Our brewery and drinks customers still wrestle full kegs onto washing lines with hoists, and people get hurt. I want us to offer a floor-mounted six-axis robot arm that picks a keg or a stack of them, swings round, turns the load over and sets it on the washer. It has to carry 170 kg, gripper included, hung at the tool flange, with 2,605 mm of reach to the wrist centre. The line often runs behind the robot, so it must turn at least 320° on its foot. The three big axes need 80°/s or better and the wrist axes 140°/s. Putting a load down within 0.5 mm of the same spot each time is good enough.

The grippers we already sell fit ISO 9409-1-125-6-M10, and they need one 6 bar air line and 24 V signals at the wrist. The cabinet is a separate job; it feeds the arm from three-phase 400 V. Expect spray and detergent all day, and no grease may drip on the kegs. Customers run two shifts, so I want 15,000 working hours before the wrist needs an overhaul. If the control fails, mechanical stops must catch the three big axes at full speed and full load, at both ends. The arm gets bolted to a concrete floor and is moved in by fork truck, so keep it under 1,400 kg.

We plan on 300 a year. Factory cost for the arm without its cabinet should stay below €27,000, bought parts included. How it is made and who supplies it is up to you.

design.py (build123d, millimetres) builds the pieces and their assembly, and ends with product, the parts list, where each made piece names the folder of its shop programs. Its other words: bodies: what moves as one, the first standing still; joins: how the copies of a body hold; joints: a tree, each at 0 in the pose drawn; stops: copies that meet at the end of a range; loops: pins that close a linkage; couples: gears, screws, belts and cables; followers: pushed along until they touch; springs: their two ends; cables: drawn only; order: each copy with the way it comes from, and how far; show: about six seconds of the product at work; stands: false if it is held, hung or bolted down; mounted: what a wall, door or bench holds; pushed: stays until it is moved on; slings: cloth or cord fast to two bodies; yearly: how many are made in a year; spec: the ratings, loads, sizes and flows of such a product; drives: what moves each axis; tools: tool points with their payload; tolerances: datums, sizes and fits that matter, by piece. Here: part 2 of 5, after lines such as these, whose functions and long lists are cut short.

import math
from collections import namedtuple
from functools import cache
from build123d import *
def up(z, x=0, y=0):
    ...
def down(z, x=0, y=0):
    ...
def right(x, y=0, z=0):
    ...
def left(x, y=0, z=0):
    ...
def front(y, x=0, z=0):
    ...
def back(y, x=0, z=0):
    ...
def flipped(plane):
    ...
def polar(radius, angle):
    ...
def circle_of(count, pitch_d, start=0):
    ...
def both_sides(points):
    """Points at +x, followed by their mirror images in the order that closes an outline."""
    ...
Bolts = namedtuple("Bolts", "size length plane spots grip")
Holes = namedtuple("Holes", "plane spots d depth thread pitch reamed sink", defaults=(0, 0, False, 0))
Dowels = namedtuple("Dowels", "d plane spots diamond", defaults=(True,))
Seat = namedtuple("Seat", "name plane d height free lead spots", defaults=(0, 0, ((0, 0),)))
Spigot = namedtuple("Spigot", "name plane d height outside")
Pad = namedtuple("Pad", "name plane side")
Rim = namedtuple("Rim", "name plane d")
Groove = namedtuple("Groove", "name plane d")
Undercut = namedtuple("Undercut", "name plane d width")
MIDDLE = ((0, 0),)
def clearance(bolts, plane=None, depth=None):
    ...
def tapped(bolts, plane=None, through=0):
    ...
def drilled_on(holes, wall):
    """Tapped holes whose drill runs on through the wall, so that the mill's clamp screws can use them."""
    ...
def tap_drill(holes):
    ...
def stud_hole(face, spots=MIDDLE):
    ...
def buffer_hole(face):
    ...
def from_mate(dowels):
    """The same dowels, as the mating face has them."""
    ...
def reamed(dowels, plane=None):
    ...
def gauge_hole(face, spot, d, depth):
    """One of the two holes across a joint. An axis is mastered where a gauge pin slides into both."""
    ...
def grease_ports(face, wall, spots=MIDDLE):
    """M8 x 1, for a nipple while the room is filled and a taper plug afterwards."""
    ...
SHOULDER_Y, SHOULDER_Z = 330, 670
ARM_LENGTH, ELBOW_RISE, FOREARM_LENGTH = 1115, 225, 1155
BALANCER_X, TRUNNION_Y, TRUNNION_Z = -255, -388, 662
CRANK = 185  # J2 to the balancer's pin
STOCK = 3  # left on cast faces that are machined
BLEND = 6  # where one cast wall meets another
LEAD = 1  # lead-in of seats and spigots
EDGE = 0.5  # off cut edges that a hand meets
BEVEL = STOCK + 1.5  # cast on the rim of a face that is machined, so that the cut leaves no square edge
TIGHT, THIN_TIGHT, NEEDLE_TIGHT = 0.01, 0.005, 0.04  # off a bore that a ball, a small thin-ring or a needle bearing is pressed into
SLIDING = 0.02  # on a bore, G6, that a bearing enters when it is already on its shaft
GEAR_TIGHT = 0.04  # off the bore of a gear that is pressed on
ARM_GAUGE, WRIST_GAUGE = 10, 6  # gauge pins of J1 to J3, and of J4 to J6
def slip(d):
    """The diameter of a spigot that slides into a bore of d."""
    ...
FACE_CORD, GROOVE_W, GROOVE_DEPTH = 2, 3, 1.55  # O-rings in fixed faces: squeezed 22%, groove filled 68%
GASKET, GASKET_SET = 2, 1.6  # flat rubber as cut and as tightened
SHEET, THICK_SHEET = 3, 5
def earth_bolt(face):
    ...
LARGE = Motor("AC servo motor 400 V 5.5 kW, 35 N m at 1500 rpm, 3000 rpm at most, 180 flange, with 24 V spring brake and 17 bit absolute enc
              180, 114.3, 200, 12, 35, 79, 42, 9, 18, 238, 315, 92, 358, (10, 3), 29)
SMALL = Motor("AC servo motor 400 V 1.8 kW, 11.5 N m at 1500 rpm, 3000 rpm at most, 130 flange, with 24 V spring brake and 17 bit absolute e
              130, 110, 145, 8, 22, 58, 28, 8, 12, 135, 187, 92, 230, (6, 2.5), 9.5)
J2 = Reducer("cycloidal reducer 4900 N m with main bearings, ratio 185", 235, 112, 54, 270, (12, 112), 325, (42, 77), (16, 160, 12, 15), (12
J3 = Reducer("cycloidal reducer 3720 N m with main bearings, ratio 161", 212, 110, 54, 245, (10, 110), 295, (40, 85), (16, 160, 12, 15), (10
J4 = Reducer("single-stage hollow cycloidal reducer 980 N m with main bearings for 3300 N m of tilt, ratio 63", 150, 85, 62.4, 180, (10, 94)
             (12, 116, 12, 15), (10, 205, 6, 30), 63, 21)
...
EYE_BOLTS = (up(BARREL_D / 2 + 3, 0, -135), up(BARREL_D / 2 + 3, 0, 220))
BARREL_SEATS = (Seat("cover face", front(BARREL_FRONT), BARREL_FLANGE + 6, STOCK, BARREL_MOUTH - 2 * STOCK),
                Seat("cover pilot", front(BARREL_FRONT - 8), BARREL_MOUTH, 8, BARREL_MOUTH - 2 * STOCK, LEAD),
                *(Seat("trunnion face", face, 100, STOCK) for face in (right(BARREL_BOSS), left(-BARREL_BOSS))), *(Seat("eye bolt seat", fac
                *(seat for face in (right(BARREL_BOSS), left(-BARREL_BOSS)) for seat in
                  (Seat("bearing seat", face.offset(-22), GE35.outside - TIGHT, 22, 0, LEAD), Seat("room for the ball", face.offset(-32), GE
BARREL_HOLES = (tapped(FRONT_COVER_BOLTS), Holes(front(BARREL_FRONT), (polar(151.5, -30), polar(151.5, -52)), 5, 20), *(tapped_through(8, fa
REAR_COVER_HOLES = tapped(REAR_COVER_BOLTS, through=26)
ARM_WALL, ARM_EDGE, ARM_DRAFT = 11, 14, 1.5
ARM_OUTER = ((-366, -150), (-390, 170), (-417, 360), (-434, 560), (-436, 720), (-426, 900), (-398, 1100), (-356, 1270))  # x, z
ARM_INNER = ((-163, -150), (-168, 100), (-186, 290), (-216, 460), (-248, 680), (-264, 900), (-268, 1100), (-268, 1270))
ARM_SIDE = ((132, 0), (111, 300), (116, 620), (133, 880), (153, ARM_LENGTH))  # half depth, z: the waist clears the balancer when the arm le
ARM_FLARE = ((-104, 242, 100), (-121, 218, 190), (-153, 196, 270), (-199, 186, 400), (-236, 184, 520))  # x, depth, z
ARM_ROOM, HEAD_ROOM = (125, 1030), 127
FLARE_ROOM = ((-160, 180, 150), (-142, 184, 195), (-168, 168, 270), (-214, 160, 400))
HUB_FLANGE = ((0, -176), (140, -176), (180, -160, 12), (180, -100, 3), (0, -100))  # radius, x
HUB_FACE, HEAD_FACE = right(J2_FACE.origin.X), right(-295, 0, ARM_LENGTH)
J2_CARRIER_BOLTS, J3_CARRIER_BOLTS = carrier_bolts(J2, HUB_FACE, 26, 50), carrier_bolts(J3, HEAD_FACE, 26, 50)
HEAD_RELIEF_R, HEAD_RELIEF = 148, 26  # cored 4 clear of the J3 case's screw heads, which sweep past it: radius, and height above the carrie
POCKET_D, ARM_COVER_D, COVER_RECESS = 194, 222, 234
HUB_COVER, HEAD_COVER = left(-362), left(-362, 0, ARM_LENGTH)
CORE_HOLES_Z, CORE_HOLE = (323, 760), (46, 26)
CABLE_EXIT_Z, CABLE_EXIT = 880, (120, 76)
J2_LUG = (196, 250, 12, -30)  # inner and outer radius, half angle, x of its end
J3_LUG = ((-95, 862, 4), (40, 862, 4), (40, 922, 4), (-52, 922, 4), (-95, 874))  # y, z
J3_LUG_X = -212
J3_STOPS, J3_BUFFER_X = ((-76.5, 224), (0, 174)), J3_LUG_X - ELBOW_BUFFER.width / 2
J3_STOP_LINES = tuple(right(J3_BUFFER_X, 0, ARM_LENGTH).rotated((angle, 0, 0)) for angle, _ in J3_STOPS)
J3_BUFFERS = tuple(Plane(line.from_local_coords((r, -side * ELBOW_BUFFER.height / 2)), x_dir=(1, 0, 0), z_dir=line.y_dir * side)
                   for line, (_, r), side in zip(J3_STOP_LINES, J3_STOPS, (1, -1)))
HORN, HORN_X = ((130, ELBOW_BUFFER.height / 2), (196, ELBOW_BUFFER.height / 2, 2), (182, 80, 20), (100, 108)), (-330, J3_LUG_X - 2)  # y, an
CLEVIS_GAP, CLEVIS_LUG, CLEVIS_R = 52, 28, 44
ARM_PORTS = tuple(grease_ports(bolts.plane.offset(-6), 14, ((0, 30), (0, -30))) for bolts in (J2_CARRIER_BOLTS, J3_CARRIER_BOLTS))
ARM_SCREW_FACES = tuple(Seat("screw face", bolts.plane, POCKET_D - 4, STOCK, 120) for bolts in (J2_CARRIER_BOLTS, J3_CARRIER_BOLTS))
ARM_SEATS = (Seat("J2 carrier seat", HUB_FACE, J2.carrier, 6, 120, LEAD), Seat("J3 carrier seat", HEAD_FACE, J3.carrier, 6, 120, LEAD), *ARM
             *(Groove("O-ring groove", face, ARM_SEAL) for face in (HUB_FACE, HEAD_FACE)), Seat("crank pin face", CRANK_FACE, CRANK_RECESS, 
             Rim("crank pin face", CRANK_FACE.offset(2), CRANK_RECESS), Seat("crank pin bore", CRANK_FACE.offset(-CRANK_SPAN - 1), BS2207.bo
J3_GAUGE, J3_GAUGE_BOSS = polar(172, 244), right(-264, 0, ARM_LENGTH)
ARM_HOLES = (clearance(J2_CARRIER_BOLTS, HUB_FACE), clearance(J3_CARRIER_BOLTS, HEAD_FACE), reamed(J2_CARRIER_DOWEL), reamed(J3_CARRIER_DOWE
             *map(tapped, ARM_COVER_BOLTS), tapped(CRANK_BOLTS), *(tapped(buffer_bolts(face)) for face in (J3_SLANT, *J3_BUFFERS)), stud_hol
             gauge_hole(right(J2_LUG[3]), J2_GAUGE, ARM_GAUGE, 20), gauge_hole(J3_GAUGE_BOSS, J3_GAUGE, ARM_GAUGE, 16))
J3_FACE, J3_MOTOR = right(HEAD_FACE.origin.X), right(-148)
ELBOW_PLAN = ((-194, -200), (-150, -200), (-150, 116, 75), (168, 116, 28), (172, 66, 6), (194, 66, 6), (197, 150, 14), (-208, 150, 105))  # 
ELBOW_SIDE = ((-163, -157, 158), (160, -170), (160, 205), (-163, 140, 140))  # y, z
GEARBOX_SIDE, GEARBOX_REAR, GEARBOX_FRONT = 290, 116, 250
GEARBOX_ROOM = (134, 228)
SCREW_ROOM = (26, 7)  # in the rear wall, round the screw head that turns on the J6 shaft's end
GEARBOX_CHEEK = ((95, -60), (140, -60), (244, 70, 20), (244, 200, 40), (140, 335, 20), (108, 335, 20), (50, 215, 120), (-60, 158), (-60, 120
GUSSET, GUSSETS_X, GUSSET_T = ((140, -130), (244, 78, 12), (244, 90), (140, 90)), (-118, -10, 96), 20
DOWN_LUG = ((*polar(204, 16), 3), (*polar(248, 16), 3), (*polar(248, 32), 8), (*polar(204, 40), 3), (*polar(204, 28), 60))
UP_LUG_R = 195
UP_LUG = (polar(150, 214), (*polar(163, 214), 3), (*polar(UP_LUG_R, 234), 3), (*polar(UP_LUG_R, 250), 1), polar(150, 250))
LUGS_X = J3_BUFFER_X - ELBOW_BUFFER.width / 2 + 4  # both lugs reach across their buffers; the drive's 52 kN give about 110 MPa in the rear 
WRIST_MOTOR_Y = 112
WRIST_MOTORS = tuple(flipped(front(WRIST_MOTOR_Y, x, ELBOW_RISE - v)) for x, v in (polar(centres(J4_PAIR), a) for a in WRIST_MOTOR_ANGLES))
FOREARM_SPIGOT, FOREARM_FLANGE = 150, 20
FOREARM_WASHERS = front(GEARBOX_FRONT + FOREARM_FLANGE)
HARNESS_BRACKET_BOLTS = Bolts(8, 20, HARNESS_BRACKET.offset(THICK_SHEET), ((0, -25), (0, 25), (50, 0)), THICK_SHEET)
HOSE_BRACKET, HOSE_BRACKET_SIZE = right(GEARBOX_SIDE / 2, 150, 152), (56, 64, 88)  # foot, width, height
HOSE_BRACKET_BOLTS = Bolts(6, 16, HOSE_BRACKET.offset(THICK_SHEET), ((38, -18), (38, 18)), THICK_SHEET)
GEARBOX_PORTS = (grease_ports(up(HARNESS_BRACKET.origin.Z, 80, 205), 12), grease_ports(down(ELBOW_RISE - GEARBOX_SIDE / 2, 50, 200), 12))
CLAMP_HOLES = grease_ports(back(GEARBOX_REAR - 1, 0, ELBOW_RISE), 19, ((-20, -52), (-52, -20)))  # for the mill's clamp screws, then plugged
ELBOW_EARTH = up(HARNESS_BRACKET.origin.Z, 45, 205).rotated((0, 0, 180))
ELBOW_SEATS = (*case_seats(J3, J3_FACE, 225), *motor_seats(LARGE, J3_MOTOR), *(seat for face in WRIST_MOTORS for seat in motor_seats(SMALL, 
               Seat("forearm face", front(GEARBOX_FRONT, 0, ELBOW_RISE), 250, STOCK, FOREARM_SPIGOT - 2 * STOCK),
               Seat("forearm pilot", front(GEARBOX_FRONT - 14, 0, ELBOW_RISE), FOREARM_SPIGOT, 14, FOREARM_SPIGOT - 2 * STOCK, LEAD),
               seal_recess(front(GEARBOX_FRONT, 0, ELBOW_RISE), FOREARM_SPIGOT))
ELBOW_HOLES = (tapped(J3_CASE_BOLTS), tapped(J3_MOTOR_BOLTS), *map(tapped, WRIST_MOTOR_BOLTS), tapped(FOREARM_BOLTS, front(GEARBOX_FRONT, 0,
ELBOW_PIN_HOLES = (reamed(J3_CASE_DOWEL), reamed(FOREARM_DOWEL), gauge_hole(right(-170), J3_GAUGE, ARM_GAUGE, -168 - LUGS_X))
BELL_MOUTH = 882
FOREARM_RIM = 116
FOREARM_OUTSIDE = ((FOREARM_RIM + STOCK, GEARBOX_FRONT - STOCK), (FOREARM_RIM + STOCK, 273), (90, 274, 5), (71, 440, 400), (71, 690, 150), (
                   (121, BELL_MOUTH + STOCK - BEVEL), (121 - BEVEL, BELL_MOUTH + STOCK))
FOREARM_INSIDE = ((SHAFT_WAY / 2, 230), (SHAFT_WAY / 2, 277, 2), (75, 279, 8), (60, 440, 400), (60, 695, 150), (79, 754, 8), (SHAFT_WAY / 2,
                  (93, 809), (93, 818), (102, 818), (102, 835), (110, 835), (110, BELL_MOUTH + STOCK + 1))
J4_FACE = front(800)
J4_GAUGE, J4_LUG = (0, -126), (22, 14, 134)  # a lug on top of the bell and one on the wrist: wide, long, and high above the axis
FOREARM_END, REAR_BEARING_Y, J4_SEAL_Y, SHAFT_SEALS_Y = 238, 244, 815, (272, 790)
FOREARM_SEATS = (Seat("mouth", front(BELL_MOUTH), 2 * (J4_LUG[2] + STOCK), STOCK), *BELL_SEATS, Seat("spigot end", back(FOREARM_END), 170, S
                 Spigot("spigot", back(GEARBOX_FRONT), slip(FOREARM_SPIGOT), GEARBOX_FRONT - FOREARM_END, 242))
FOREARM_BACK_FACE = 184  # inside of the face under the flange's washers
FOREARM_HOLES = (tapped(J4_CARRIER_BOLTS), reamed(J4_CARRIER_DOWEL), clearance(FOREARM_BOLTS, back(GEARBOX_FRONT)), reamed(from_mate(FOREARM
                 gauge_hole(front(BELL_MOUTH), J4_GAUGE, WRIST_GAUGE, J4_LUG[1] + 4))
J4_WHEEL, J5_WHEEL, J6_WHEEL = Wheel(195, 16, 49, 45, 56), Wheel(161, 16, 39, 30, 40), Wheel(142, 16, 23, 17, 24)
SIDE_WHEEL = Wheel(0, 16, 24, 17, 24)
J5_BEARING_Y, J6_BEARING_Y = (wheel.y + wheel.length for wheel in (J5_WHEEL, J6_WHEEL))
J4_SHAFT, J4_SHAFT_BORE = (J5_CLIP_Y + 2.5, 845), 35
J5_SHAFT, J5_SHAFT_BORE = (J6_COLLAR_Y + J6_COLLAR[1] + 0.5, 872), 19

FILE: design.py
CARTRIDGE_D, CARTRIDGE_REAR, CARTRIDGE_FLANGE = 90, -205, 10
CARTRIDGE_BEARINGS_Y = (CARTRIDGE_REAR, -J5_MITRE.heel - SHIM - B6006.width)
# The ribbed hose is clamped on the gearbox and on the tilt housing. Its bow (x, y, z) is the slack that it needs to wind round the forearm for J4 +-200 at any J5.
HOSE_D, HOSE_RIB, HOSE_PITCH, HOSE_WALL = 76, 8.5, 26, 1.5
HOLDER_HEIGHT, HOLDER_W = 48, 24
GEARBOX_HOLDER = right(GEARBOX_SIDE / 2 + 20, 226, HOSE_BRACKET.origin.Z)
HOSE_BOW = ((185, 375, 0), (85, 610, 230), (25, 800, 330), (80, 930, 240), (160, 1005, 90), (205, 1110, 45))
J3_PORTS = grease_ports(right(-150), 26, ((-108, 20), (-108, -20)))
GEARBOX_HOLES = (tapped(HARNESS_BRACKET_BOLTS), tapped(HOSE_BRACKET_BOLTS), tapped(earth_bolt(ELBOW_EARTH)))
ELBOW_JIG_HOLES = (J3_PORTS, *GEARBOX_PORTS, CLAMP_HOLES, stud_hole(GEARBOX_HOLDER), *GEARBOX_HOLES)
BELL_PORT = grease_ports(down(-125, 0, 810), 29)
WEEP_HOLE = Holes(down(-88.5, 0, 737).rotated((-20, 0, 0)), MIDDLE, 6, 18)  # square to the flare; it vents the forearm, and shows a leaking shaft seal
FOREARM_JIG_HOLES = (WEEP_HOLE, BELL_PORT)

# ---------------------------------------------------------------- wrist: y runs toward the tool, from the wrist centre

WRIST_FACE_Y = J4_FACE.origin.Y + J4.flange_span[1] - FOREARM_LENGTH
WRIST_NECK = ((118 - BEVEL, WRIST_FACE_Y - STOCK), (118, WRIST_FACE_Y - STOCK + BEVEL), (118, -238, 10), (85, -185, 80), (66, -130, 80), (60, -62, 80), (60, 0))  # radius, y
JOURNAL_END, SIDE_BEARING_X = -103, -92
WRIST_BARREL = ((39, JOURNAL_END - STOCK), (39, -65), (62, -64, 5), (62, 14, 30), (79, 40, 6), (79, 63))  # radius, x
NECK_ROOM = ((87, WRIST_FACE_Y - STOCK - 1), (87, -262), (82, -262), (82, -238, 10), (66, -212, 10), (66, -198), (42, -198), (42, -170), (48, -164), (48, -120), (45, -90), (45, 0))
BARREL_ROOM = ((14, JOURNAL_END + 2), (14, -41), (26, -41), (28, -46), (48, -46, 8), (48, 64))
J4_WASHERS = front(WRIST_FACE_Y + 20)
J4_CASE_BOLTS = Bolts(J4.outer[0], 40, J4_WASHERS.offset(2), bolt_circle(J4.outer), 22)
J4_CASE_DOWEL = case_dowel(J4, front(J4_FACE.origin.Y - FOREARM_LENGTH))
CARTRIDGE_BOLTS = Bolts(6, 20, back(CARTRIDGE_REAR), circle_of(4, 104, 45), CARTRIDGE_FLANGE)
J5_FACE = right(58)
J5_CARRIER_BOLTS, J5_CARRIER_DOWEL, J5_CASE_DOWEL = through_bolts(J5, J5_FACE, 90), carrier_dowel(J5, J5_FACE), case_dowel(J5, J5_FACE)
J5_GAUGE_R, J5_LUG_ANGLE = 119, 120  # the lug on the tilt housing's ring
ROUND_BUFFER = (30, 10)
J5_BUFFERS = (up(76, 0, -153).rotated((-20, 0, 0)), down(-76, 0, -153).rotated((20, 0, 0)))  # met 2 degrees past J5's range
CAP_X, CAP_FLANGE = J5_FACE.origin.X + J5.flange_span[1], 7
J5_CASE_BOLTS = Bolts(8, 50, right(CAP_X + CAP_FLANGE), bolt_circle(J5.outer), CAP_FLANGE + J5.flange_span[1] - J5.flange_span[0])
CROSS_BEARINGS_X = (-46, -86)  # 0.8 kN on the inner one at rated torque: over 20000 hours at half speed
CROSS_SHUT = CROSS_BEARINGS_X[1] - B6203.width - 0.05  # where a circlip shuts each pair of bearings in
CROSS_SPIGOT = 50  # on the tilt housing, round its outer bearing; it centres the side case
CROSS_Y = centres(SIDE_PAIR)
SIDE_FACE, SIDE_FLOOR, SIDE_RIM, SIDE_BOSS = -84, -94, -136, -68
SIDE_DRUMS = (86, 78)  # radius about J5 and about the cross shaft
SIDE_COVER_R = (SIDE_DRUMS[0] - 2, SIDE_DRUMS[1] - 0.5)
SIDE_ROOM_R = 65
SIDE_CASE_BOLTS = Bolts(8, 25, left(SIDE_FLOOR, CROSS_Y), circle_of(4, 70, 45), SIDE_FACE - SIDE_FLOOR)
SIDE_JOINT_SEAL, SIDE_JOINT_R = 82, 47  # the O-ring lies outside these screws, whose heads are in the grease: its bore, and the radius of both faces
SIDE_CASE_DOWELS = Dowels(6, left(SIDE_FACE, CROSS_Y), circle_of(2, 72, 90))  # they put the side bearing on the J5 reducer's axis
SIDE_ROUND_PIN, SIDE_DIAMOND_PIN = (SIDE_CASE_DOWELS._replace(spots=(spot,), diamond=diamond) for spot, diamond in zip(SIDE_CASE_DOWELS.spots, (False, True)))
SIDE_LUGS = (109, 167)
# The cover's screws stand 47 apart at most, so that it squeezes its gasket all round
NEAR_SCREWS, FAR_SCREWS = 75, 71  # radius about J5 and about the cross shaft
SIDE_COVER_SPOTS = (*(polar(NEAR_SCREWS, 90 + 36 * k) for k in range(6)), *((CROSS_Y + u, v) for u, v in (polar(FAR_SCREWS, 90 - 36 * k) for k in range(6))),
                    *((CROSS_Y * k / 3, side * (NEAR_SCREWS + (FAR_SCREWS - NEAR_SCREWS) * k / 3)) for k in (1, 2) for side in (1, -1)))
SIDE_COVER_BOLTS = Bolts(5, 16, left(SIDE_RIM - GASKET_SET - THICK_SHEET), SIDE_COVER_SPOTS, THICK_SHEET + GASKET_SET)
FORK_SPAN = (72, J5_FACE.origin.X + J5.flange_span[0])
NOSE = ((36, CROSS_Y), (44, 128, 10), (82, 150, 8), (82, 175))  # radius, y
J6_FACE = back(218)
J6_CASE_BOLTS = case_bolts(J6, J6_FACE, 35)
FLANGE_BOLTS = carrier_bolts(J6, J6_FACE, 12, 25)
FLANGE_DOWEL, J6_CASE_DOWEL = carrier_dowel(J6, J6_FACE), case_dowel(J6, J6_FACE)
J6_GAUGE, FLANGE_SEAL = J6_CASE_DOWEL.spots[0], 60  # the O-ring lies inside the screws
FLANGE_D, FLANGE_RECESS = 160, 80  # ISO 9409-1-125-6-M10
FLANGE_HOLES, TOOL_DOWEL = circle_of(6, 125, 30), circle_of(1, 125, 0)
FORK_PLAN, FORK_HALF = ((72, 80), (102, 80), (102, 152, 16), (88, 168), (30, 168), (30, 132), (72, 116, 14)), 54
TOOL_BRACKET = up(FORK_HALF + 2, 76, 142)
TOOL_BRACKET_BOLTS = Bolts(6, 16, TOOL_BRACKET.offset(THICK_SHEET), ((-6, 6), (10, -6)), THICK_SHEET)
TOOL_PORTS, TOOL_HOLDER = ((45, 0), (77, 0)), (134, 0)  # signals and air; the hose's holder
WRIST_SEATS = (*case_seats(J4, front(J4_FACE.origin.Y - FOREARM_LENGTH), 164, 2 * (J4_LUG[2] + STOCK) - J4.flange),
               Seat("cartridge face", back(CARTRIDGE_REAR + CARTRIDGE_FLANGE), 126, STOCK, 84),
               Seat("cartridge bore", back(-165), CARTRIDGE_D, 30, 84, LEAD),
               Seat("carrier seat", J5_FACE, J5.carrier, 5, 2 * BARREL_ROOM[-1][0], LEAD), Groove("O-ring groove", J5_FACE, CARRIER_SEAL),
               Seat("journal end", left(JOURNAL_END), 90, STOCK, 28),
               Seat("bearing seat", left(CROSS_BEARINGS_X[0]), B6203.outside + SLIDING, CROSS_BEARINGS_X[0] - JOURNAL_END, 28, 0.5),
               circlip_groove(B6203, left(CROSS_SHUT)),
               Spigot("journal", left(SIDE_BOSS), B6914.bore, SIDE_BOSS - JOURNAL_END, 84))
WRIST_POCKETS = Seat("screw pockets", J4_WASHERS, 24, 66, spots=J4_CASE_BOLTS.spots)
WRIST_HOLES = (clearance(J4_CASE_BOLTS, back(WRIST_FACE_Y)), tapped(CARTRIDGE_BOLTS), tapped(J5_CARRIER_BOLTS))
WRIST_PIN_HOLES = (reamed(J4_CASE_DOWEL), reamed(J5_CARRIER_DOWEL), gauge_hole(back(WRIST_FACE_Y), (0, -J4_GAUGE[1]), WRIST_GAUGE, J4_LUG[1] + 4),
                   gauge_hole(right(66), (-J5_GAUGE_R, 0), WRIST_GAUGE, 11))
# Every grease room has a way in and a way out. J4: bell and neck; J5: wrist and cap; side case: both ends; J6: tilt housing and tool flange
NECK_PORT, WRIST_PORT = grease_ports(right(WRIST_NECK[1][0], -248), 36), grease_ports(up(65, 0, -100), 20)
WRIST_JIG_HOLES = (NECK_PORT, WRIST_PORT, *map(buffer_hole, J5_BUFFERS))
SIDE_PORTS = (grease_ports(down(-85, -115), 20), grease_ports(front(CROSS_Y + 77, -115), 14))
TILT_PORT = grease_ports(down(0, -24, CROSS_Y).rotated((-20, 0, 0)).offset(37.5), 8)
TILT_SEATS = (Seat("J5 reducer face", right(FORK_SPAN[1]), J5.flange + 6, STOCK, J5.body - 2 * STOCK),
              Seat("J5 reducer bore", right(FORK_SPAN[0] - 4), J5.body, FORK_SPAN[1] - FORK_SPAN[0] + 4, J5.body - 2 * STOCK, LEAD),
              *case_seats(J6, J6_FACE, 70), Seat("spigot end", left(JOURNAL_END, CROSS_Y), CROSS_SPIGOT + 12, STOCK, 28),
              Spigot("spigot", left(SIDE_FACE, CROSS_Y), slip(CROSS_SPIGOT), SIDE_FACE - JOURNAL_END, 100),
              Seat("bearing seat", left(CROSS_BEARINGS_X[0], CROSS_Y), B6203.outside + SLIDING, CROSS_BEARINGS_X[0] - JOURNAL_END, 28, 0.5), circlip_groove(B6203, left(CROSS_SHUT, CROSS_Y)))
RING_HOLES = drilled_on(tapped(J5_CASE_BOLTS), FORK_SPAN[1] - FORK_SPAN[0])
TILT_HOLES = (RING_HOLES, tapped(J6_CASE_BOLTS), tapped(SIDE_CASE_BOLTS), reamed(J5_CASE_DOWEL), reamed(J6_CASE_DOWEL), reamed(SIDE_CASE_DOWELS),
              gauge_hole(right(FORK_SPAN[1]), polar(J5_GAUGE_R, J5_LUG_ANGLE), WRIST_GAUGE, FORK_SPAN[1] - FORK_SPAN[0] + 2))
TILT_JIG_HOLES = (tapped(TOOL_BRACKET_BOLTS), TILT_PORT)
SIDE_SEATS = (Seat("boss face", right(SIDE_BOSS), 134, STOCK, 94), Seat("bearing and seal seat", right(SIDE_BEARING_X - 0.5), B6914.outside - TIGHT, SIDE_BOSS - SIDE_BEARING_X + 0.5, 88, LEAD),
              Seat("joint face", right(SIDE_FACE, CROSS_Y), 2 * SIDE_JOINT_R + 4, STOCK, CROSS_SPIGOT - 2 * STOCK), Groove("O-ring groove", right(SIDE_FACE, CROSS_Y), SIDE_JOINT_SEAL),
              Seat("spigot's bore", right(SIDE_FLOOR - 1, CROSS_Y), CROSS_SPIGOT, SIDE_FACE - SIDE_FLOOR + 1, CROSS_SPIGOT - 2 * STOCK, LEAD),
              Seat("cover face", left(SIDE_RIM, CROSS_Y / 2 - 4), 296, STOCK, 2 * SIDE_ROOM_R - 4), Seat("screw face", SIDE_CASE_BOLTS.plane, 92, STOCK, CROSS_SPIGOT - 2 * STOCK))
SIDE_HOLES = (clearance(SIDE_CASE_BOLTS), tapped(SIDE_COVER_BOLTS._replace(spots=SIDE_COVER_SPOTS[:1] + SIDE_COVER_SPOTS[5:])), reamed(from_mate(SIDE_CASE_DOWELS)))
DRUM_HOLES = drilled_on(tapped(SIDE_COVER_BOLTS._replace(spots=SIDE_COVER_SPOTS[1:5])), SIDE_FACE - 2 - SIDE_RIM)


# ---------------------------------------------------------------- features that many pieces use

STANDING = (Align.CENTER, Align.CENTER, Align.MIN)
HANGING = (Align.CENTER, Align.CENTER, Align.MAX)
CUT = Mode.SUBTRACT


def chamfered(points):
    """The corners of an outline, with each (u, v, -c) opened into a chamfer of c."""
    corners = []
    for before, point, after in zip((points[-1], *points[:-1]), points, (*points[1:], points[0])):
        if len(point) == 3 and point[2] < 0:
            here = Vector(*point[:2])
            corners += [tuple(here - (Vector(*other[:2]) - here).normalized() * point[2])[:2] for other in (before, after)]
        else:
            corners.append(point)
    return corners


def outline(points):
    """A sketch through (u, v), (u, v, radius) or (u, v, -chamfer)."""
    points = chamfered(points)
    with BuildSketch() as sketch:
        Polygon(*[p[:2] for p in points], align=None)
        for point in points:
            if len(point) == 3 and point[2]:
                fillet(sketch.vertices().sort_by_distance(point[:2])[0], point[2])
    return sketch.sketch


def rectangle(width, height, radius):
    return outline(both_sides(((width / 2, -height / 2, radius), (width / 2, height / 2, radius))))


def turned(profile, plane=Plane.XY, mode=Mode.ADD):
    """Revolves (radius, height) about the plane's normal."""
    section = Plane(plane.origin, x_dir=plane.x_dir, z_dir=-plane.y_dir) * outline(profile)
    return revolve(section, Axis(plane.origin, plane.z_dir), mode=mode)


def to_axis(line):
    """An open line of (radius, height), closed along the axis."""
    return ((0, line[0][1]), *line, (0, line[-1][1]))


def slab(sketch, plane, thickness, edge=0, mode=Mode.ADD, taper=0):
    """Extrudes a sketch from the plane; edge rounds the rims of both faces."""
    with BuildPart(mode=Mode.PRIVATE) as piece:
        extrude(plane * sketch, thickness, taper=taper)
        if edge:
            ends = piece.faces().filter_by(plane).sort_by(Axis(plane.origin, plane.z_dir))
            fillet(ends[0].edges() + ends[-1].edges(), edge)
    if mode != Mode.PRIVATE:
        add(piece.part, mode=mode)
    return piece.part


def boss(plane, d, height, mode=Mode.ADD):
    with Locations(plane):
        Cylinder(d / 2, abs(height), align=STANDING if height > 0 else HANGING, mode=mode)


def cast_pad(face, side, radius, depth):
    """A square pad under the face, with its machining stock and a bevelled rim."""
    with BuildPart(mode=Mode.PRIVATE) as pad:
        extrude(face.offset(-depth) * rectangle(side, side, radius), depth + STOCK)
        chamfer(pad.faces().sort_by(Axis(face.origin, face.z_dir))[-1].edges(), BEVEL)
    add(pad.part)


def cove(plane, side, radius, length):
    """Blends a floor into a wall along the plane's normal; side: where along the plane's x the floor lies."""
    slab(outline([(side * u, *rest) for u, *rest in ((-8, -2), (radius + 1, -2), (radius + 1, 0), (0, 0, radius), (0, radius + 1), (-8, radius + 1))]).face(), plane, length)


def tools_at(profile, plane, spots=MIDDLE):
    tool = turned(profile, mode=Mode.PRIVATE)
    return [plane.location * Pos(*spot) * tool for spot in spots]


def drill(*patterns):
    tools = []
    for holes in patterns:
        r, core = holes.d / 2, tap_drill(holes) / 2
        mouth = ((holes.sink / 2, 2), (holes.sink / 2, 0), (r, r - holes.sink / 2)) if holes.sink else ((r, 2),)
        wall = ((r, -holes.thread), (core, -holes.thread)) if holes.thread else ()
        tools += tools_at(((0, 2), *mouth, *wall, (core, -holes.depth), (0, -holes.depth - core * math.tan(math.radians(20)))), holes.plane, holes.spots)
    add(tools, mode=CUT)


def back_up(*patterns):
    """Bosses behind blind holes, so that none opens a grease room."""
    for holes in patterns:
        with Locations(holes.plane.offset(-6)), Locations(*holes.spots):
            Cylinder(holes.d / 2 + 5, holes.depth, align=HANGING)


def machine(*features):
    tools = []
    for f in features:
        if isinstance(f, Pad):
            tools.append(f.plane * Box(f.side + 2, f.side + 2, STOCK + 1, align=STANDING, mode=Mode.PRIVATE))
            continue
        r = f.d / 2
        if isinstance(f, Groove):
            tools += tools_at(((r, -GROOVE_DEPTH), (r + GROOVE_W, -GROOVE_DEPTH), (r + GROOVE_W, 0.5), (r, 0.5)), f.plane)
        elif isinstance(f, Rim):
            tools += tools_at(to_axis(((r - EDGE, -2 * EDGE), (r + 2 * EDGE, EDGE))), f.plane)
        elif isinstance(f, Undercut):
            tools += tools_at(to_axis(((r, 0), (r, f.width))), f.plane)
        elif isinstance(f, Spigot):
            tools += tools_at(((r, 0), (f.outside / 2, 0), (f.outside / 2, f.height + 1), (r - LEAD - 1, f.height + 1), (r, f.height - LEAD)), f.plane)
        else:
            mouth = ((r, f.height - f.lead), (r + f.lead + 0.5, f.height + 0.5)) if f.lead else ((r, f.height + 0.5),)
            tools += tools_at(to_axis(((r, 0), *mouth)), f.plane, f.spots)
    add(tools, mode=CUT)


# ---------------------------------------------------------------- base

def base_shoulders(wall=0):
    """The flared body, or with wall the room inside it."""
    plans = [offset(outline([(x, y, 22) for x, y in both_sides(plan)]), -wall, mode=Mode.PRIVATE) if wall else outline([(x, y, 22) for x, y in both_sides(plan)])
             for plan in (BASE_LOW_PLAN, BASE_TOP_PLAN)]
    with BuildPart(mode=Mode.PRIVATE) as body:
        loft([up(SOLE - bool(wall)) * plans[0], up(BASE_TOP - wall) * plans[1]], ruled=True)
        fillet(body.edges().group_by(Axis.Z)[-1], 8)
    return body.part


def base_box(wall=0):
    """The connector box at the rear, or the room inside it."""
    half = BOX_HALF - wall
    side = outline(both_sides(((half + 4, SOLE - bool(wall)), (half, BASE_TOP - 2 - wall, 8))))
    return slab(side, back(-250), -250 - BOX_REAR - 2 * wall, mode=Mode.PRIVATE)


def stop_trough():
    """The trough as cast. A rib along its floor and up both ends is milled into the stop's bed."""
    rim, depth = down(STOP_PAD_TOP + 1, 0, -STOP_R), STOP_PAD_TOP + 1 - STOP_BED.origin.Z
    with BuildPart(mode=Mode.PRIVATE) as trough:
        slab(rectangle(*TROUGH, 4), rim, depth + STOCK, taper=1.2)
        slab(rectangle(TROUGH_WALLS[0], STOP_BED_W, 0), STOP_BED.offset(-STOCK - 1), depth + STOCK + 2, mode=CUT, taper=1.2)
        slab(rectangle(2 * STOP_HALF - 4, STOP_BED_W + 10, 0), rim, depth - STOCK, taper=1.2)
        slab(rectangle(*TROUGH, 4), flipped(rim), COLLAR_TOP - STOP_PAD_TOP, taper=-1.2)
    return trough.part


@cache
def base_skin():
    with BuildPart() as skin:
        extrude(up(SOLE) * outline(both_sides(FOOT_PLAN)), FOOT_TOP - SOLE, taper=3)
        fillet(skin.edges().group_by(Axis.Z)[-1], 6)
        for spot in ANCHORS:
            turned(to_axis(((32, -STOCK), (34, SOLE))), up(0, *spot))
        add([base_shoulders(), base_box()])
        fillet(skin.edges(Select.NEW).filter_by_position(Axis.Z, FOOT_TOP - 0.01, FOOT_TOP + 0.01).filter_by(lambda e: e.center().Y > BASE_LOW_PLAN[0][1] + 5), BLEND)
        turned(to_axis(((284, BASE_TOP - 6), (264, BASE_TOP + 10, 14), (260, COLLAR_TOP, 4))))
        slab(rectangle(*STOP_PAD, 18), up(BASE_TOP - 6, 0, STOP_PAD_Y), STOP_PAD_TOP - BASE_TOP + 6, taper=5)
        fillet(skin.edges().filter_by_position(Axis.Z, STOP_PAD_TOP - 0.1, STOP_PAD_TOP + 0.1), BLEND)
        slab(rectangle(*TROUGH_WALLS, 12), up(BASE_TOP - 6, 0, -STOP_R), STOP_PAD_TOP - BASE_TOP + 5, taper=3)
        add(stop_trough(), mode=CUT)
        turned(to_axis(((18, BASE_TOP - 2), (15, STOP_PAD_TOP, 3))), up(0, *J1_GAUGE))
    return skin.part


@cache
def base_casting():
    with BuildPart() as room:  # open below, with a tub for the reducer, ribs and the fork tunnels' walls
        add(base_shoulders(BASE_WALL))
        add(base_box(BASE_WALL))
        slab(rectangle(STOP_PAD[0] - 74, STOP_PAD[1] - 28, 10), up(BASE_TOP - 20, -24, STOP_PAD_Y), STOP_PAD_TOP - BASE_WALL - BASE_TOP + 20)
        turned(to_axis(TUB_UNDERSIDE), mode=CUT)
        with Locations(up(70)), PolarLocations(350, 6):
            Box(320, 10, 100, align=STANDING, mode=CUT)
        for x in (-FORK_X, FORK_X):
            slab(rectangle(FORK_SIZE[0] + 18, FORK_SIZE[1] + 20, 12), front(-400, x, FORK_Z), 800, mode=CUT)
        slab(rectangle(*TROUGH_WALLS, 12), up(TROUGH_LOW, 0, -STOP_R), STOP_PAD_TOP - TROUGH_LOW, mode=CUT)
        for x, _ in ANVIL_BOLTS.spots:
            boss(up(TROUGH_LOW + 1, x, -STOP_R), 26, -20, CUT)
        for face in BASE_CLIPS:
            boss(face, 36, -30, CUT)
        boss(BASE_EARTH, 20, -12, CUT)
        boss(DRAIN_INLET, 24, -DRAIN_WALL, CUT)
    with BuildPart() as casting:
        add(base_skin())
        slab(outline(both_sides(STOP_BLOCK)), up(BASE_TOP - 6), STOP_BLOCK_TOP - BASE_TOP + 6, 1.5)
        add(room.part, mode=CUT)
        turned(to_axis((*TUB_MOUTH, *TUB, (245, COLLAR_TOP + 1))), mode=CUT)
        for x in (-FORK_X, FORK_X):
            slab(rectangle(*FORK_SIZE, 8), front(-400, x, FORK_Z), 800, mode=CUT)
        slab(rectangle(*BOX_OPENING, 10), front(BOX_REAR - 1, 0, PANEL_Z), 30, mode=CUT)
    return casting.part


def make_base():
    with BuildPart() as base:
        add(base_casting())
        machine(*BASE_SEATS)
        slab(rectangle(2 * STOP_HALF, STOP_BED_W + 2, 0), STOP_BED, STOP_PAD_TOP + 1 - STOP_BED.origin.Z, mode=CUT)
        drill(*BASE_HOLES, *BASE_JIG_HOLES)
    return base.part


# ---------------------------------------------------------------- turret

def drum_plan(radius):
    """A circle, of which a part is replaced by three tangents."""
    corners = [polar(radius / math.cos(math.radians(FACET_HALF)), FACET_ANGLE + a) for a in (-FACET_HALF, FACET_HALF)]
    with BuildSketch(mode=Mode.PRIVATE) as plan:
        with BuildLine():
            rim = CenterArc((0, 0), radius, FACET_ANGLE + 2 * FACET_HALF, 360 - 4 * FACET_HALF)
            FilletPolyline(rim @ 1, *corners, rim @ 0, radius=radius - 200)
        make_face()
    return plan.sketch

@cache
def turret_table():
    """Disc, drum and the J1 motor's pedestal."""
    with BuildPart() as table:
        loft([up(DISC_TOP) * drum_plan(DRUM_D / 2 + 3), up(DECK) * drum_plan(DRUM_D / 2)], ruled=True)
        fillet(table.edges().group_by(Axis.Z)[-1], 5)
        turned(to_axis(((238, DISC_LOW - STOCK), (240, DISC_LOW), (DISC_D / 2, DISC_LOW), (DISC_D / 2 - 1, DISC_TOP, 3))))
        fillet(table.faces().filter_by_position(Axis.Z, DISC_TOP - 0.1, DISC_TOP + 0.1).sort_by(SortBy.AREA)[-1].inner_wires()[0].edges(), 5)
        slab(rectangle(LARGE.side - 4, LARGE.side - 4, 12), up(DECK - 5, J1_MOTOR.origin.X, J1_MOTOR.origin.Y), 75)
        cast_pad(J1_MOTOR, LARGE.side + 10, 14, 20)
        slab(rectangle(MARK_SIZE[0] + 6, 16, 3), MARK.shift_origin(MARK.from_local_coords((0, 4))).offset(-10), 10)
        for face in (TURRET_CLIP, BRANCH_CLIP):
            turned(to_axis(((15, -CLIP_BOSS - 2), (11, 0, 2))), face)
    return table.part


@cache
def turret_casting():
    axis = right(0, SHOULDER_Y, SHOULDER_Z)
    with BuildPart() as cheek:
        slab(outline(RIGHT_CHEEK), right(CHEEK_IN), 100)
        slab(outline(CHEEK_PLAN), up(BEAM_LOW - 1), 500, mode=Mode.INTERSECT)
        slab(outline(WINDOW), right(CHEEK_IN - 1), 110, mode=CUT)
        fillet([e for e in cheek.edges() if abs(e.tangent_at(0.5).X) < 0.9 and e.center().Z > 306 and e.center().Y < 250], 6)
    with BuildPart() as outrigger:
        slab(outline([(*p[:2], p[2] if len(p) == 3 else 14) for p in LEFT_CHEEK]), right(LEFT_CHEEK_X), CHEEK_T, 6)
        slab(outline(BEAM), right(CHEEK_IN - CHEEK_GAP - 10), CHEEK_GAP + 20)
        slab(outline(((LEFT_CHEEK_X - 2, BEAM_LOW - 2, 110), (0, BEAM_LOW - 2), (0, 800), (LEFT_CHEEK_X - 2, 800))), back(0), 500, mode=Mode.INTERSECT)
    with BuildPart() as leg_room:
        slab(outline(LEG_ROOM), right(CHEEK_IN + LEG_WALL), CHEEK_PLAN[4][0] - CHEEK_IN - 2 * LEG_WALL, 8)
        slab(outline(CHEEK_PLAN), up(BEAM_LOW, 1 - LEG_WALL), 500, mode=Mode.INTERSECT)
    with BuildPart() as gear_room:
        turned(to_axis(GEAR_ROOM))
        for x in DECK_RIBS:
            slab(outline(((math.sqrt(116**2 - x**2), 320), (math.sqrt(122**2 - x**2), 258, 12), (260, 258), (260, 320))), right(x - 9), 18, mode=CUT)
    with BuildPart() as casting:
        add(turret_table())
        add(cheek.part)
        add(outrigger.part)
        slab(outline(BEAM_FOOT), up(DISC_TOP - 1), BEAM_LOW - DISC_TOP + 4)
        slab(outline(BUTTRESS), right(CHEEK_IN), CHEEK_PLAN[4][0] - CHEEK_IN)
        turned(to_axis(((DOG_D, 0), (DOG_D - 3, DECK - 2 - DISC_LOW, 24))), flipped(DOG))  # round the dog's bore
        for pad in CHEEK_PADS:
            slab(outline(pad), right(CHEEK_OUT - 1), 1 + CHEEK_PAD_T)
        cove(back(-236, CHEEK_IN, BEAM_TOP), -1, 25, 70)
        cove(back(232, CHEEK_IN, DECK), -1, 20, 140)
        cove(back(250, CHEEK_PLAN[4][0], DECK), 1, 20, 100)
        turned(RING, axis)
        slab(outline(RING_BLEND), right(-58), 52)
        cast_pad(J2_MOTOR, LARGE.side + 10, 14, 6)
        slab(outline(((-26, 160), (26, 160), (18, 240, 6), (-18, 240, 6))), axis.offset(-26), 12)  # for J2's gauge pin
        for support in (BUFFER_BRACKET, BUFFER_STEP):
            slab(outline(support), right(J2_BUFFERS[1].origin.X - FRONT_BUFFER.width / 2 + 2), FRONT_BUFFER.width)
        boss(axis.offset(RING[0][1]), J2.flange + 15, -40, CUT)
        add(leg_room.part, mode=CUT)
        slab(outline(BAR_POCKET), right(CHEEK_IN - 1), LEG_WALL + 12, mode=CUT)
        for spot in LEG_CORE_HOLES:
            boss(right(CHEEK_IN - 1, *spot), LEG_CORE_D, LEG_WALL + 2, CUT)
        slab(rectangle(*BEAM_POCKET), up(BEAM_LOW - 5, *BEAM_POCKET_AT), BEAM_TOP - BEAM_LOW - 7, mode=CUT, taper=2)  # the beam is open below
        slab(outline(((-236, 336, 8), (-270, 382, 5), (-10, 382), (-10, 336))), right(-272), 168, mode=CUT)
        slab(outline(((-275, 395, 14), (-110, 395, 14), (-295, 620, 14), (-372, 545, 14))), right(LEFT_CHEEK_X - 1), 29, mode=CUT)
        add(gear_room.part, mode=CUT)
        boss(PINION_BEARING, B6011.outside + 20, -6)
        seat, pilot = B6011.outside / 2 - STOCK, LARGE.pilot / 2 - STOCK
        turned(to_axis(((seat, -10), (seat, B6011.width + 1), (58, B6011.width + 1, 6), (74, B6011.width + 17, 6), (74, 80, 6), (pilot, 80), (pilot, 105))), PINION_BEARING, CUT)
        turned(to_axis(((J2.body / 2 - STOCK, -70), (J2.body / 2 - STOCK, -26), (125, -26), (125, -18), (146, -14, 6), (146, 15, 8), (LARGE.pilot / 2 - STOCK, 15), (LARGE.pilot / 2 - STOCK, 60))), axis, CUT)
        boss(right(-500, TRUNNION_Y, TRUNNION_Z), TRUNNION_D - 2 * STOCK, 500, CUT)
        back_up(*DECK_HOLES)
    return casting.part


def make_turret():
    with BuildPart() as turret:
        add(turret_casting())
        machine(*TURRET_SEATS)
        drill(*TURRET_HOLES, *TURRET_JIG_HOLES)
    return turret.part


# ---------------------------------------------------------------- lower arm

def arm_box(wall=0):
    """The bowed box, which leans in from its parting at y = 0; with wall, the room inside it."""
    reach, sections = 170, []
    for y in (0, reach):
        inset = wall + y * math.tan(math.radians(ARM_DRAFT))
        with BuildSketch(back(y), mode=Mode.PRIVATE) as section:
            with BuildLine():
                outer, inner = Spline([(x + inset, z) for x, z in ARM_OUTER]), Spline([(x - inset, z) for x, z in ARM_INNER])
                Line(outer @ 0, inner @ 0)
                Line(outer @ 1, inner @ 1)
            make_face()
        sections.append(section.sketch)
    with BuildSketch(right(-500), mode=Mode.PRIVATE) as side:
        with BuildLine():
            for way in (1, -1):
                Spline([(way * (half - wall), z) for half, z in ARM_SIDE], tangents=((0, 1), (0, 1)))
            CenterArc((0, 0), ARM_SIDE[0][0] - wall, 180, 180)
            CenterArc((0, ARM_LENGTH), ARM_SIDE[-1][0] - wall, 0, 180)
        make_face()
    with BuildPart(mode=Mode.PRIVATE) as box:
        loft(sections, ruled=True)
        extrude(side.sketch, 400, mode=Mode.INTERSECT)
        fillet([e for e in box.edges() if e.center().Y > 1 and abs(e.tangent_at(0.5).X) < 0.9], 8 if wall else ARM_EDGE)
        mirror(about=Plane.XZ)
        if wall:
            slab(rectangle(400, ARM_ROOM[1] - ARM_ROOM[0], 0), right(-500, 0, sum(ARM_ROOM) / 2), 400, mode=Mode.INTERSECT)
            boss(right(-500, 0, ARM_LENGTH), 2 * (HEAD_ROOM + wall), 400, CUT)
    return box.part


def flare(sections):
    """The inner wall swells into the hub's flange."""
    with BuildPart(mode=Mode.PRIVATE) as swell:
        loft([up(z, (x - 290) / 2) * rectangle(x + 290, depth, 24) for x, depth, z in sections])
    return swell.part


@cache
def arm_skin():
    inner, outer, half, end = J2_LUG
    with BuildPart() as skin:
        add(arm_box())
        add(flare(ARM_FLARE))
        fillet(skin.edges(Select.NEW).filter_by(lambda e: e.center().Z > ARM_FLARE[0][2] + 1), 2 * BLEND)
        slab(outline(J3_LUG), right(-285), J3_LUG_X + 285)
        fillet(skin.edges(Select.NEW), BLEND)
        for x in (BALANCER_X - CLEVIS_GAP / 2 - CLEVIS_LUG, BALANCER_X + CLEVIS_GAP / 2):
            slab(outline(((-100, -66), (-100, 66), (-CRANK - CLEVIS_R, 38, 36), (-CRANK - CLEVIS_R, -38, 36))), right(x), CLEVIS_LUG)
            fillet(skin.edges(Select.NEW), BLEND)
        turned(HUB_FLANGE, right(0))
        with BuildPart():
            slab(outline(HORN), right(HORN_X[0], 0, ARM_LENGTH), HORN_X[1] - HORN_X[0])
            boss(right(ARM_INNER[-1][0] - 4, 0, ARM_LENGTH), J3.flange + 7, 80, CUT)
        turned(to_axis(((16, -16), (12, 0, 2))), J3_GAUGE_BOSS.shift_origin(J3_GAUGE_BOSS.from_local_coords(J3_GAUGE)))
        slab(outline((*((*polar(r, 90 + a), 6) for r, a in ((inner, half), (inner, -half), (outer, -half))), (0, outer + 5, 150), (*polar(outer, 90 + half), 6))), right(-190), end + 190, 4)
    return skin.part


@cache
def arm_rooms():
    """What the cores leave free, each running out past the skin."""
    with BuildPart() as room:
        add(arm_box(ARM_WALL))
        for bolts, cover in ((J2_CARRIER_BOLTS, HUB_COVER), (J3_CARRIER_BOLTS, HEAD_COVER)):
            ledge = bolts.plane.origin.X - cover.origin.X + STOCK
            turned(to_axis(((58, -6), (60, STOCK), (POCKET_D / 2, STOCK, 1.5), (POCKET_D / 2, ledge), (COVER_RECESS / 2, ledge), (COVER_RECESS / 2, 460 + bolts.plane.origin.X))), bolts.plane)
        slab(rectangle(140, 120, 20), up(50, -272), 100)
        add(flare(FLARE_ROOM))
        turned(to_axis(((HEAD_ROOM, STOCK, 6), (HEAD_ROOM, 26, 6))), J3_CARRIER_BOLTS.plane)
        for z in CORE_HOLES_Z:
            slab(rectangle(*reversed(CORE_HOLE), 12), right(-300, 0, z), 160)
        slab(rectangle(*reversed(CABLE_EXIT), 36), right(-460, 0, CABLE_EXIT_Z), 80)
    with BuildPart() as hub:
        turned(to_axis(((58, -6), (60, STOCK), (J2.carrier / 2 - STOCK, STOCK), (J2.carrier / 2 - STOCK, 6), (139, 6), (139, 26), (167, 26), (167, 60))), HUB_FACE)
    with BuildPart() as head:
        turned(to_axis(((58, -6), (60, STOCK), (J3.carrier / 2 - STOCK, STOCK), (J3.carrier / 2 - STOCK, 6), (126, 6), (126, HEAD_RELIEF),
                        (HEAD_RELIEF_R, HEAD_RELIEF), (HEAD_RELIEF_R, 60))), HEAD_FACE)
    with BuildPart() as notch:  # over the lug, for the elbow's rear one to pass, and in its front for the lower J3 buffer
        boss(J3_STOP_LINES[0].offset(-ELBOW_BUFFER.width / 2 - 1), 2 * (UP_LUG_R + 5), ELBOW_BUFFER.width + 10)
        slab(rectangle(400, 420, 0), up(J3_LUG[2][1] + 20, J3_BUFFER_X), 400, mode=CUT)
        slab(rectangle(ELBOW_BUFFER.width + 2, 2 * ELBOW_BUFFER.depth, 0), J3_BUFFERS[0], ELBOW_BUFFER.height + 5)
    return room.part, hub.part, head.part, notch.part


@cache
def arm_casting():
    with BuildPart() as casting:
        add(arm_skin())
        add(arm_rooms(), mode=CUT)
    return casting.part


def make_lower_arm():
    with BuildPart() as arm:
        add(arm_casting())
        machine(*ARM_SEATS, *ARM_SCREW_FACES)
        drill(*ARM_HOLES, *ARM_PORTS)
    return arm.part


# ---------------------------------------------------------------- elbow, forearm and wrist castings

@cache
def elbow_casting():
    middle = front(GEARBOX_REAR, 0, ELBOW_RISE)
    with BuildPart() as casting:
        slab(outline(ELBOW_PLAN), up(-200), 450)
        slab(outline(ELBOW_SIDE), right(-250), 500, mode=Mode.INTERSECT)
        fillet([e for e in casting.edges() if abs(e.tangent_at(0.5).Z) < 0.999 and not (abs(e.tangent_at(0.5).X) > 0.999 and e.center().Y < 60)], 5)
        turned(to_axis(((151, -213, -BEVEL), (153, -170))), right(0))
        with Locations(right(-209)), PolarLocations(148, 5, 191.25, 112.5):
            Cone(10, 7, 18, align=STANDING)
        slab(outline(GEARBOX_CHEEK), right(-184), 33, 5)
        slab(outline(((118, 70), *GEARBOX_CHEEK[2:5], (118, 335))), right(-165), 31, 5)
        for x in GUSSETS_X:
            slab(outline(GUSSET), right(x), GUSSET_T, 5)
        slab(rectangle(LARGE.side + 36, LARGE.side + 36, 24), right(-150), 360, mode=CUT)
        cast_pad(J3_MOTOR, LARGE.side + 8, 14, 6)
        slab(outline(UP_LUG), right(LUGS_X), -170 - LUGS_X)
        boss(right(-213), J3.flange + 15, -50, CUT)
        slab(outline(DOWN_LUG), right(LUGS_X), -160 - LUGS_X, 2)
        slab(rectangle(GEARBOX_SIDE, GEARBOX_SIDE, 34), middle.offset(-1), GEARBOX_FRONT - GEARBOX_REAR - 3, 6)
        turned(to_axis(((120, -10), (120, STOCK, -BEVEL))), front(GEARBOX_FRONT, 0, ELBOW_RISE))
        turned(to_axis(((13, -22), (12, 0))), GEARBOX_HOLDER)
        for face in WRIST_MOTORS:
            cast_pad(face, SMALL.side, 16, 8)
        slab(rectangle(GEARBOX_SIDE - 24, GEARBOX_SIDE - 24, 24), front(GEARBOX_ROOM[0], 0, ELBOW_RISE), GEARBOX_ROOM[1] - GEARBOX_ROOM[0], 5, CUT)
        for face in WRIST_MOTORS:
            boss(face.offset(5), SMALL.pilot - 2 * STOCK, -35, CUT)
        turned(to_axis(((SCREW_ROOM[0] / 2, -SCREW_ROOM[1], 3), (SCREW_ROOM[0] / 2, 1))), front(GEARBOX_ROOM[0], 0, ELBOW_RISE), CUT)
        boss(front(GEARBOX_ROOM[1] - 5, 0, ELBOW_RISE), FOREARM_SPIGOT - 2 * STOCK, 40, CUT)
        turned(to_axis(((J3.body / 2 - STOCK, -220), (J3.body / 2 - STOCK, -186), (116, -186), (116, -176, 3), (LARGE.pilot / 2 - STOCK, -176), (LARGE.pilot / 2 - STOCK, -140))), right(0), CUT)
        back_up(*ELBOW_HOLES[1:], *GEARBOX_HOLES)
    return casting.part


def make_elbow_housing():
    with BuildPart() as housing:
        add(elbow_casting())
        machine(*ELBOW_SEATS)
        drill(*ELBOW_HOLES, *ELBOW_PIN_HOLES, *ELBOW_JIG_HOLES)
    return housing.part


def gauge_lug(y):
    """The lug for J4's gauge pin, with its middle at y."""
    width, length, top = J4_LUG
    slab(rectangle(width, length, 3), up(top - 19, 0, y), 19, taper=2)


@cache
def forearm_skin():
    with BuildPart() as skin:
        spigot = FOREARM_SPIGOT / 2 + STOCK
        turned(to_axis(((spigot, FOREARM_END - STOCK), (spigot, GEARBOX_FRONT - STOCK), *FOREARM_OUTSIDE)), front(0))
        gauge_lug(BELL_MOUTH - J4_LUG[1] / 2 - 1)
    return skin.part


@cache
def forearm_casting():
    with BuildPart() as casting:
        add(forearm_skin())
        turned(to_axis(FOREARM_INSIDE), front(0), CUT)
    return casting.part


def make_forearm():
    with BuildPart() as forearm:
        add(forearm_casting())
        machine(*FOREARM_SEATS)
        turned(((FOREARM_BACK_FACE / 2, 0), (FOREARM_RIM, 0, -EDGE), (FOREARM_RIM, EDGE - FOREARM_FLANGE), (FOREARM_RIM - 2 * EDGE, -EDGE - FOREARM_FLANGE), (125, -30), (125, 6),
                (FOREARM_BACK_FACE / 2, 6)), FOREARM_WASHERS, CUT)
        drill(*FOREARM_HOLES, *FOREARM_JIG_HOLES)
    return forearm.part


@cache
def wrist_skin():
    with BuildPart() as skin:
        turned(to_axis(WRIST_NECK), front(0))
        turned(to_axis(WRIST_BARREL), right(0))
        fillet(skin.edges(Select.NEW), BLEND)
        gauge_lug(WRIST_FACE_Y + J4_LUG[1] / 2 + 1)
        for face in J5_BUFFERS:
            turned(to_axis(((20, -8), (15, 0))), face)
    return skin.part


@cache
def wrist_casting():
    with BuildPart() as casting:
        add(wrist_skin())
        turned(to_axis(NECK_ROOM), front(0), CUT)
        turned(to_axis(BARREL_ROOM), right(0), CUT)
    return casting.part


def make_wrist_body():
    with BuildPart() as body:
        add(wrist_casting())
        machine(*WRIST_SEATS, WRIST_POCKETS)
        drill(*WRIST_HOLES, *WRIST_PIN_HOLES, *WRIST_JIG_HOLES)
    return body.part


@cache
def tilt_skin():
    spigot = CROSS_SPIGOT / 2 + STOCK
    with BuildPart() as fork:
        extrude(outline([(*p[:2], p[2] if len(p) == 3 else 8) for p in FORK_PLAN]), FORK_HALF, taper=1.5)
        fillet(fork.edges().group_by(Axis.Z)[-1], 4)
        mirror(about=Plane.XY)
    with BuildPart() as skin:
        turned(to_axis(NOSE), front(0))
        turned(to_axis(((spigot, JOURNAL_END - STOCK), (spigot, SIDE_FACE - STOCK - 0.5), (SIDE_JOINT_R, SIDE_FACE - STOCK), (SIDE_JOINT_R, -68, 3), (38, -56, 5), (38, 40, 16), (1, 41.5))), right(0, CROSS_Y))
        fillet(skin.edges(Select.NEW), 4)
        turned(to_axis(((J5.flange / 2, FORK_SPAN[0], 5), (J5.flange / 2, FORK_SPAN[1] + STOCK))), right(0))
        add(fork.part)
        turned(to_axis(((20, -6), (19, 0))), TOOL_BRACKET.shift_origin(TOOL_BRACKET.from_local_coords((2, 0))))
    return skin.part


@cache
def tilt_casting():
    with BuildPart() as casting:
        add(tilt_skin())
        slab(outline(((100, -24), (J5_GAUGE_R + 10, -7, 5), (J5_GAUGE_R + 10, 7, 5), (100, 24))), right(FORK_SPAN[0] + 6).rotated((J5_LUG_ANGLE, 0, 0)), 24, 2)
        boss(right(FORK_SPAN[0] - 2), J5.body - 2 * STOCK, 50, CUT)
        turned(to_axis(((14, JOURNAL_END - STOCK - 1), (14, -40), (30, -40, 4), (30, 31, 10))), right(0, CROSS_Y), CUT)
        turned(to_axis(((28, CROSS_Y), (35, 140, 10), (35, 157), (J6.body / 2 - STOCK, 157), (J6.body / 2 - STOCK, 180))), front(0), CUT)
    return casting.part


def make_tilt_housing():
    with BuildPart() as housing:
        add(tilt_casting())
        machine(*TILT_SEATS)
        drill(*TILT_HOLES, *TILT_JIG_HOLES)
    return housing.part


def belt_outline(first, second):
    """Two circles, about J5 and about the cross shaft, joined by tangents."""
    angle = math.degrees(math.acos((first - second) / CROSS_Y))
    with BuildSketch(mode=Mode.PRIVATE) as sketch:
        with BuildLine():
            near, far = CenterArc((0, 0), first, angle, 360 - 2 * angle), CenterArc((CROSS_Y, 0), second, -angle, 2 * angle)
            Line(near @ 1, far @ 0)
            Line(far @ 1, near @ 0)
        make_face()
    return sketch.sketch


@cache
def side_skin():
    with BuildPart() as skin:
        loft([right(SIDE_RIM - STOCK) * belt_outline(*SIDE_DRUMS), right(SIDE_FACE - 2) * belt_outline(SIDE_DRUMS[0] - 1.5, SIDE_DRUMS[1] - 1.5)], ruled=True)
        fillet(skin.edges().group_by(Axis.X)[-1], 7)
        for angle in SIDE_LUGS:
            turned(to_axis(((13, SIDE_RIM - STOCK), (11, SIDE_FACE - 4, 5))), right(0, *polar(SIDE_DRUMS[0] - 6, angle)))
        turned(to_axis(((65, SIDE_FACE - 4), (63, SIDE_BOSS + STOCK))), right(0))
        turned(to_axis(((SIDE_JOINT_R + 1, SIDE_FACE - 4), (SIDE_JOINT_R, SIDE_FACE + STOCK))), right(0, CROSS_Y))
    return skin.part


@cache
def side_casting():
    with BuildPart() as casting:
        add(side_skin())
        with BuildPart(mode=CUT) as room:
            loft([right(SIDE_RIM - STOCK - 1) * belt_outline(SIDE_ROOM_R + 2, SIDE_ROOM_R), right(SIDE_FLOOR - STOCK) * belt_outline(SIDE_ROOM_R + 0.5, SIDE_ROOM_R - 1.5)], ruled=True)
            fillet(room.edges().group_by(Axis.X)[-1], 4)
        turned(to_axis(((57, SIDE_BEARING_X - 9), (60, SIDE_FLOOR))), right(0))
        turned(to_axis(((44, -110), (44, SIDE_BEARING_X + STOCK), (47, SIDE_BEARING_X + STOCK), (47, -60))), right(0), CUT)
        boss(right(-100, CROSS_Y), CROSS_SPIGOT - 2 * STOCK, 40, CUT)
    return casting.part

def make_side_case():
    with BuildPart() as case:
        add(side_casting())
        machine(*SIDE_SEATS)
        drill(*SIDE_HOLES, DRUM_HOLES, *SIDE_PORTS)
    return case.part


@cache
def barrel_skin():
    with BuildPart() as skin:
        turned(to_axis(BARREL_OUTSIDE), front(0))
        for face in (right(0), left(0)):
            turned(to_axis(((54, 110), (44, BARREL_BOSS + STOCK))), face)
            fillet(skin.edges(Select.NEW), 2 * BLEND)
        for face in EYE_BOLTS:
            turned(to_axis(((20, -16), (14, STOCK))), face)
            fillet(skin.edges(Select.NEW), BLEND / 2)
    return skin.part


@cache
def barrel_casting():
    with BuildPart() as casting:
        add(barrel_skin())
        turned(to_axis(BARREL_INSIDE), front(0), CUT)
    return casting.part


def make_barrel():
    with BuildPart() as barrel:
        add(barrel_casting())
        machine(*BARREL_SEATS)
        drill(*BARREL_HOLES, REAR_COVER_HOLES)
    return barrel.part


# ---------------------------------------------------------------- gears and shafts

# span: the teeth along the axis; hub and inside: lines of (radius, z); fit: a spline, or a key's width and its height above the shaft
Gear = namedtuple("Gear", "module teeth span hub inside fit")
LOW_KEY = (SHORT_KEY.width, SHORT_KEY.height - SHORT_KEY.sunk)


def spline_root(spline):
    return spline.tip - 4.5 * SPLINE_MODULE


def spline_shift(spline):
    return (spline.tip / SPLINE_MODULE - spline.teeth) / 2 - 1


def groove(r, floor, z, width):
    return (r, z - 0.05), (floor, z - 0.05), (floor, z + width + 0.05), (r, z + width + 0.05)


def clip_groove(d, z, clip=None):
    floor, width, _ = clip or CLIPS[round(d)]
    return groove(d / 2, floor / 2, z, width)


def bearing_seat(bearing, z, tight=-SLIDING):
    """A bore from its circlip's groove to the shoulder, for a bearing that starts at z."""
    r, (_, width, floor) = (bearing.outside - tight) / 2, BORE_CLIPS[bearing.outside]
    return *groove(r, floor / 2, z - width, width), (r, z + bearing.width)


def plain_bore(d, length, edge=0.5):
    return (d / 2, 0, -edge), (d / 2, length, -edge)


def gear_length(gear):
    return gear.inside[-1][1]


def carrying_gear(pair, wheel, bearing, bearing_y, shaft_y):
    """It is pressed and keyed on its tube, and holds the bearing of the shaft within, which slides in with retaining compound."""
    r, bore, z, tube = bearing.outside / 2, (wheel.bore - GEAR_TIGHT) / 2, bearing_y - wheel.y, shaft_y - wheel.y
    hub = ((r + 6, wheel.width), (r + 6, tube + 2), (wheel.hub / 2, tube + 8), (wheel.hub / 2, wheel.length, -1))
    inside = (((bearing.outside + SLIDING) / 2, 0, -0.5), *bearing_seat(bearing, z), (r - 2.5, z + bearing.width), (r - 2.5, tube), (bore, tube), (bore, wheel.length, -0.5))
    return Gear(pair.module, pair.wheel, (0, wheel.width), hub, inside, LOW_KEY)


def splined_gear(pair, wheel):
    inside = plain_bore(J6_SPLINE.bore, wheel.length, 1.2)
    return Gear(pair.module, pair.wheel, (0, wheel.width), ((wheel.hub / 2, wheel.width), (wheel.hub / 2, wheel.length, -0.5)), inside, J6_SPLINE)


def pinion_gear(pair, wheel):
    """It stands on the motor shaft's collar, and its teeth overlap the wheel's by 1 each way."""
    start = wheel.y - 1 - WRIST_MOTOR_Y - SMALL.neck
    end = start + wheel.width + 2
    length, r = max(end, SMALL.reach - SMALL.neck + 2), 19
    beyond = ((r, end), (r, length, -0.5)) if length > end else ()
    return Gear(pair.module, pair.pinion, (start, end), ((r, 0, -0.5), (r, start), *beyond), plain_bore(SMALL.shaft, length), SMALL.key)


PINION_SHOULDER = J1_MOTOR.origin.Z - LARGE.neck - PINION_BEARING.origin.Z
PINION_CLIP = PINION_SHOULDER - B6011.width - CLIPS[B6011.bore][1]
J1_PINION = Gear(J1_PAIR.module, J1_PAIR.pinion, (102, 132), ((27, 0, -0.5), (27, PINION_CLIP - 6), (B6011.bore / 2, PINION_CLIP - 5), *clip_groove(B6011.bore, PINION_CLIP),
                                                              (B6011.bore / 2, PINION_SHOULDER), (31, PINION_SHOULDER), (31, 102)), plain_bore(LARGE.shaft, 132), LARGE.key)
J4_PINION, J5_PINION, J6_PINION = pinion_gear(J4_PAIR, J4_WHEEL), pinion_gear(J5_PAIR, J5_WHEEL), pinion_gear(J6_PAIR, J6_WHEEL)
J4_GEAR, J5_GEAR = carrying_gear(J4_PAIR, J4_WHEEL, B6006, J5_BEARING_Y, J4_SHAFT[0]), carrying_gear(J5_PAIR, J5_WHEEL, B6203, J6_BEARING_Y, J5_SHAFT[0])
J6_GEAR = splined_gear(J6_PAIR, J6_WHEEL)
SIDE_GEAR = splined_gear(SIDE_PAIR, SIDE_WHEEL)
CENTRE_GEAR_TIP, CENTRE_GEAR_PILOT = J1_PAIR.module * (J1_PAIR.wheel + 2) / 2, 170
CENTRE_GEAR_BORE = TUBE_D + 6
CENTRE_GEAR_BLANK = ((CENTRE_GEAR_BORE / 2, 3), (CENTRE_GEAR_PILOT / 2, 3), (CENTRE_GEAR_PILOT / 2, 0, -0.5), (CENTRE_GEAR_TIP, 0), (CENTRE_GEAR_TIP, CENTRE_GEAR_W),
                     (92, CENTRE_GEAR_W), (86, 16), (CENTRE_GEAR_BORE / 2, 16))
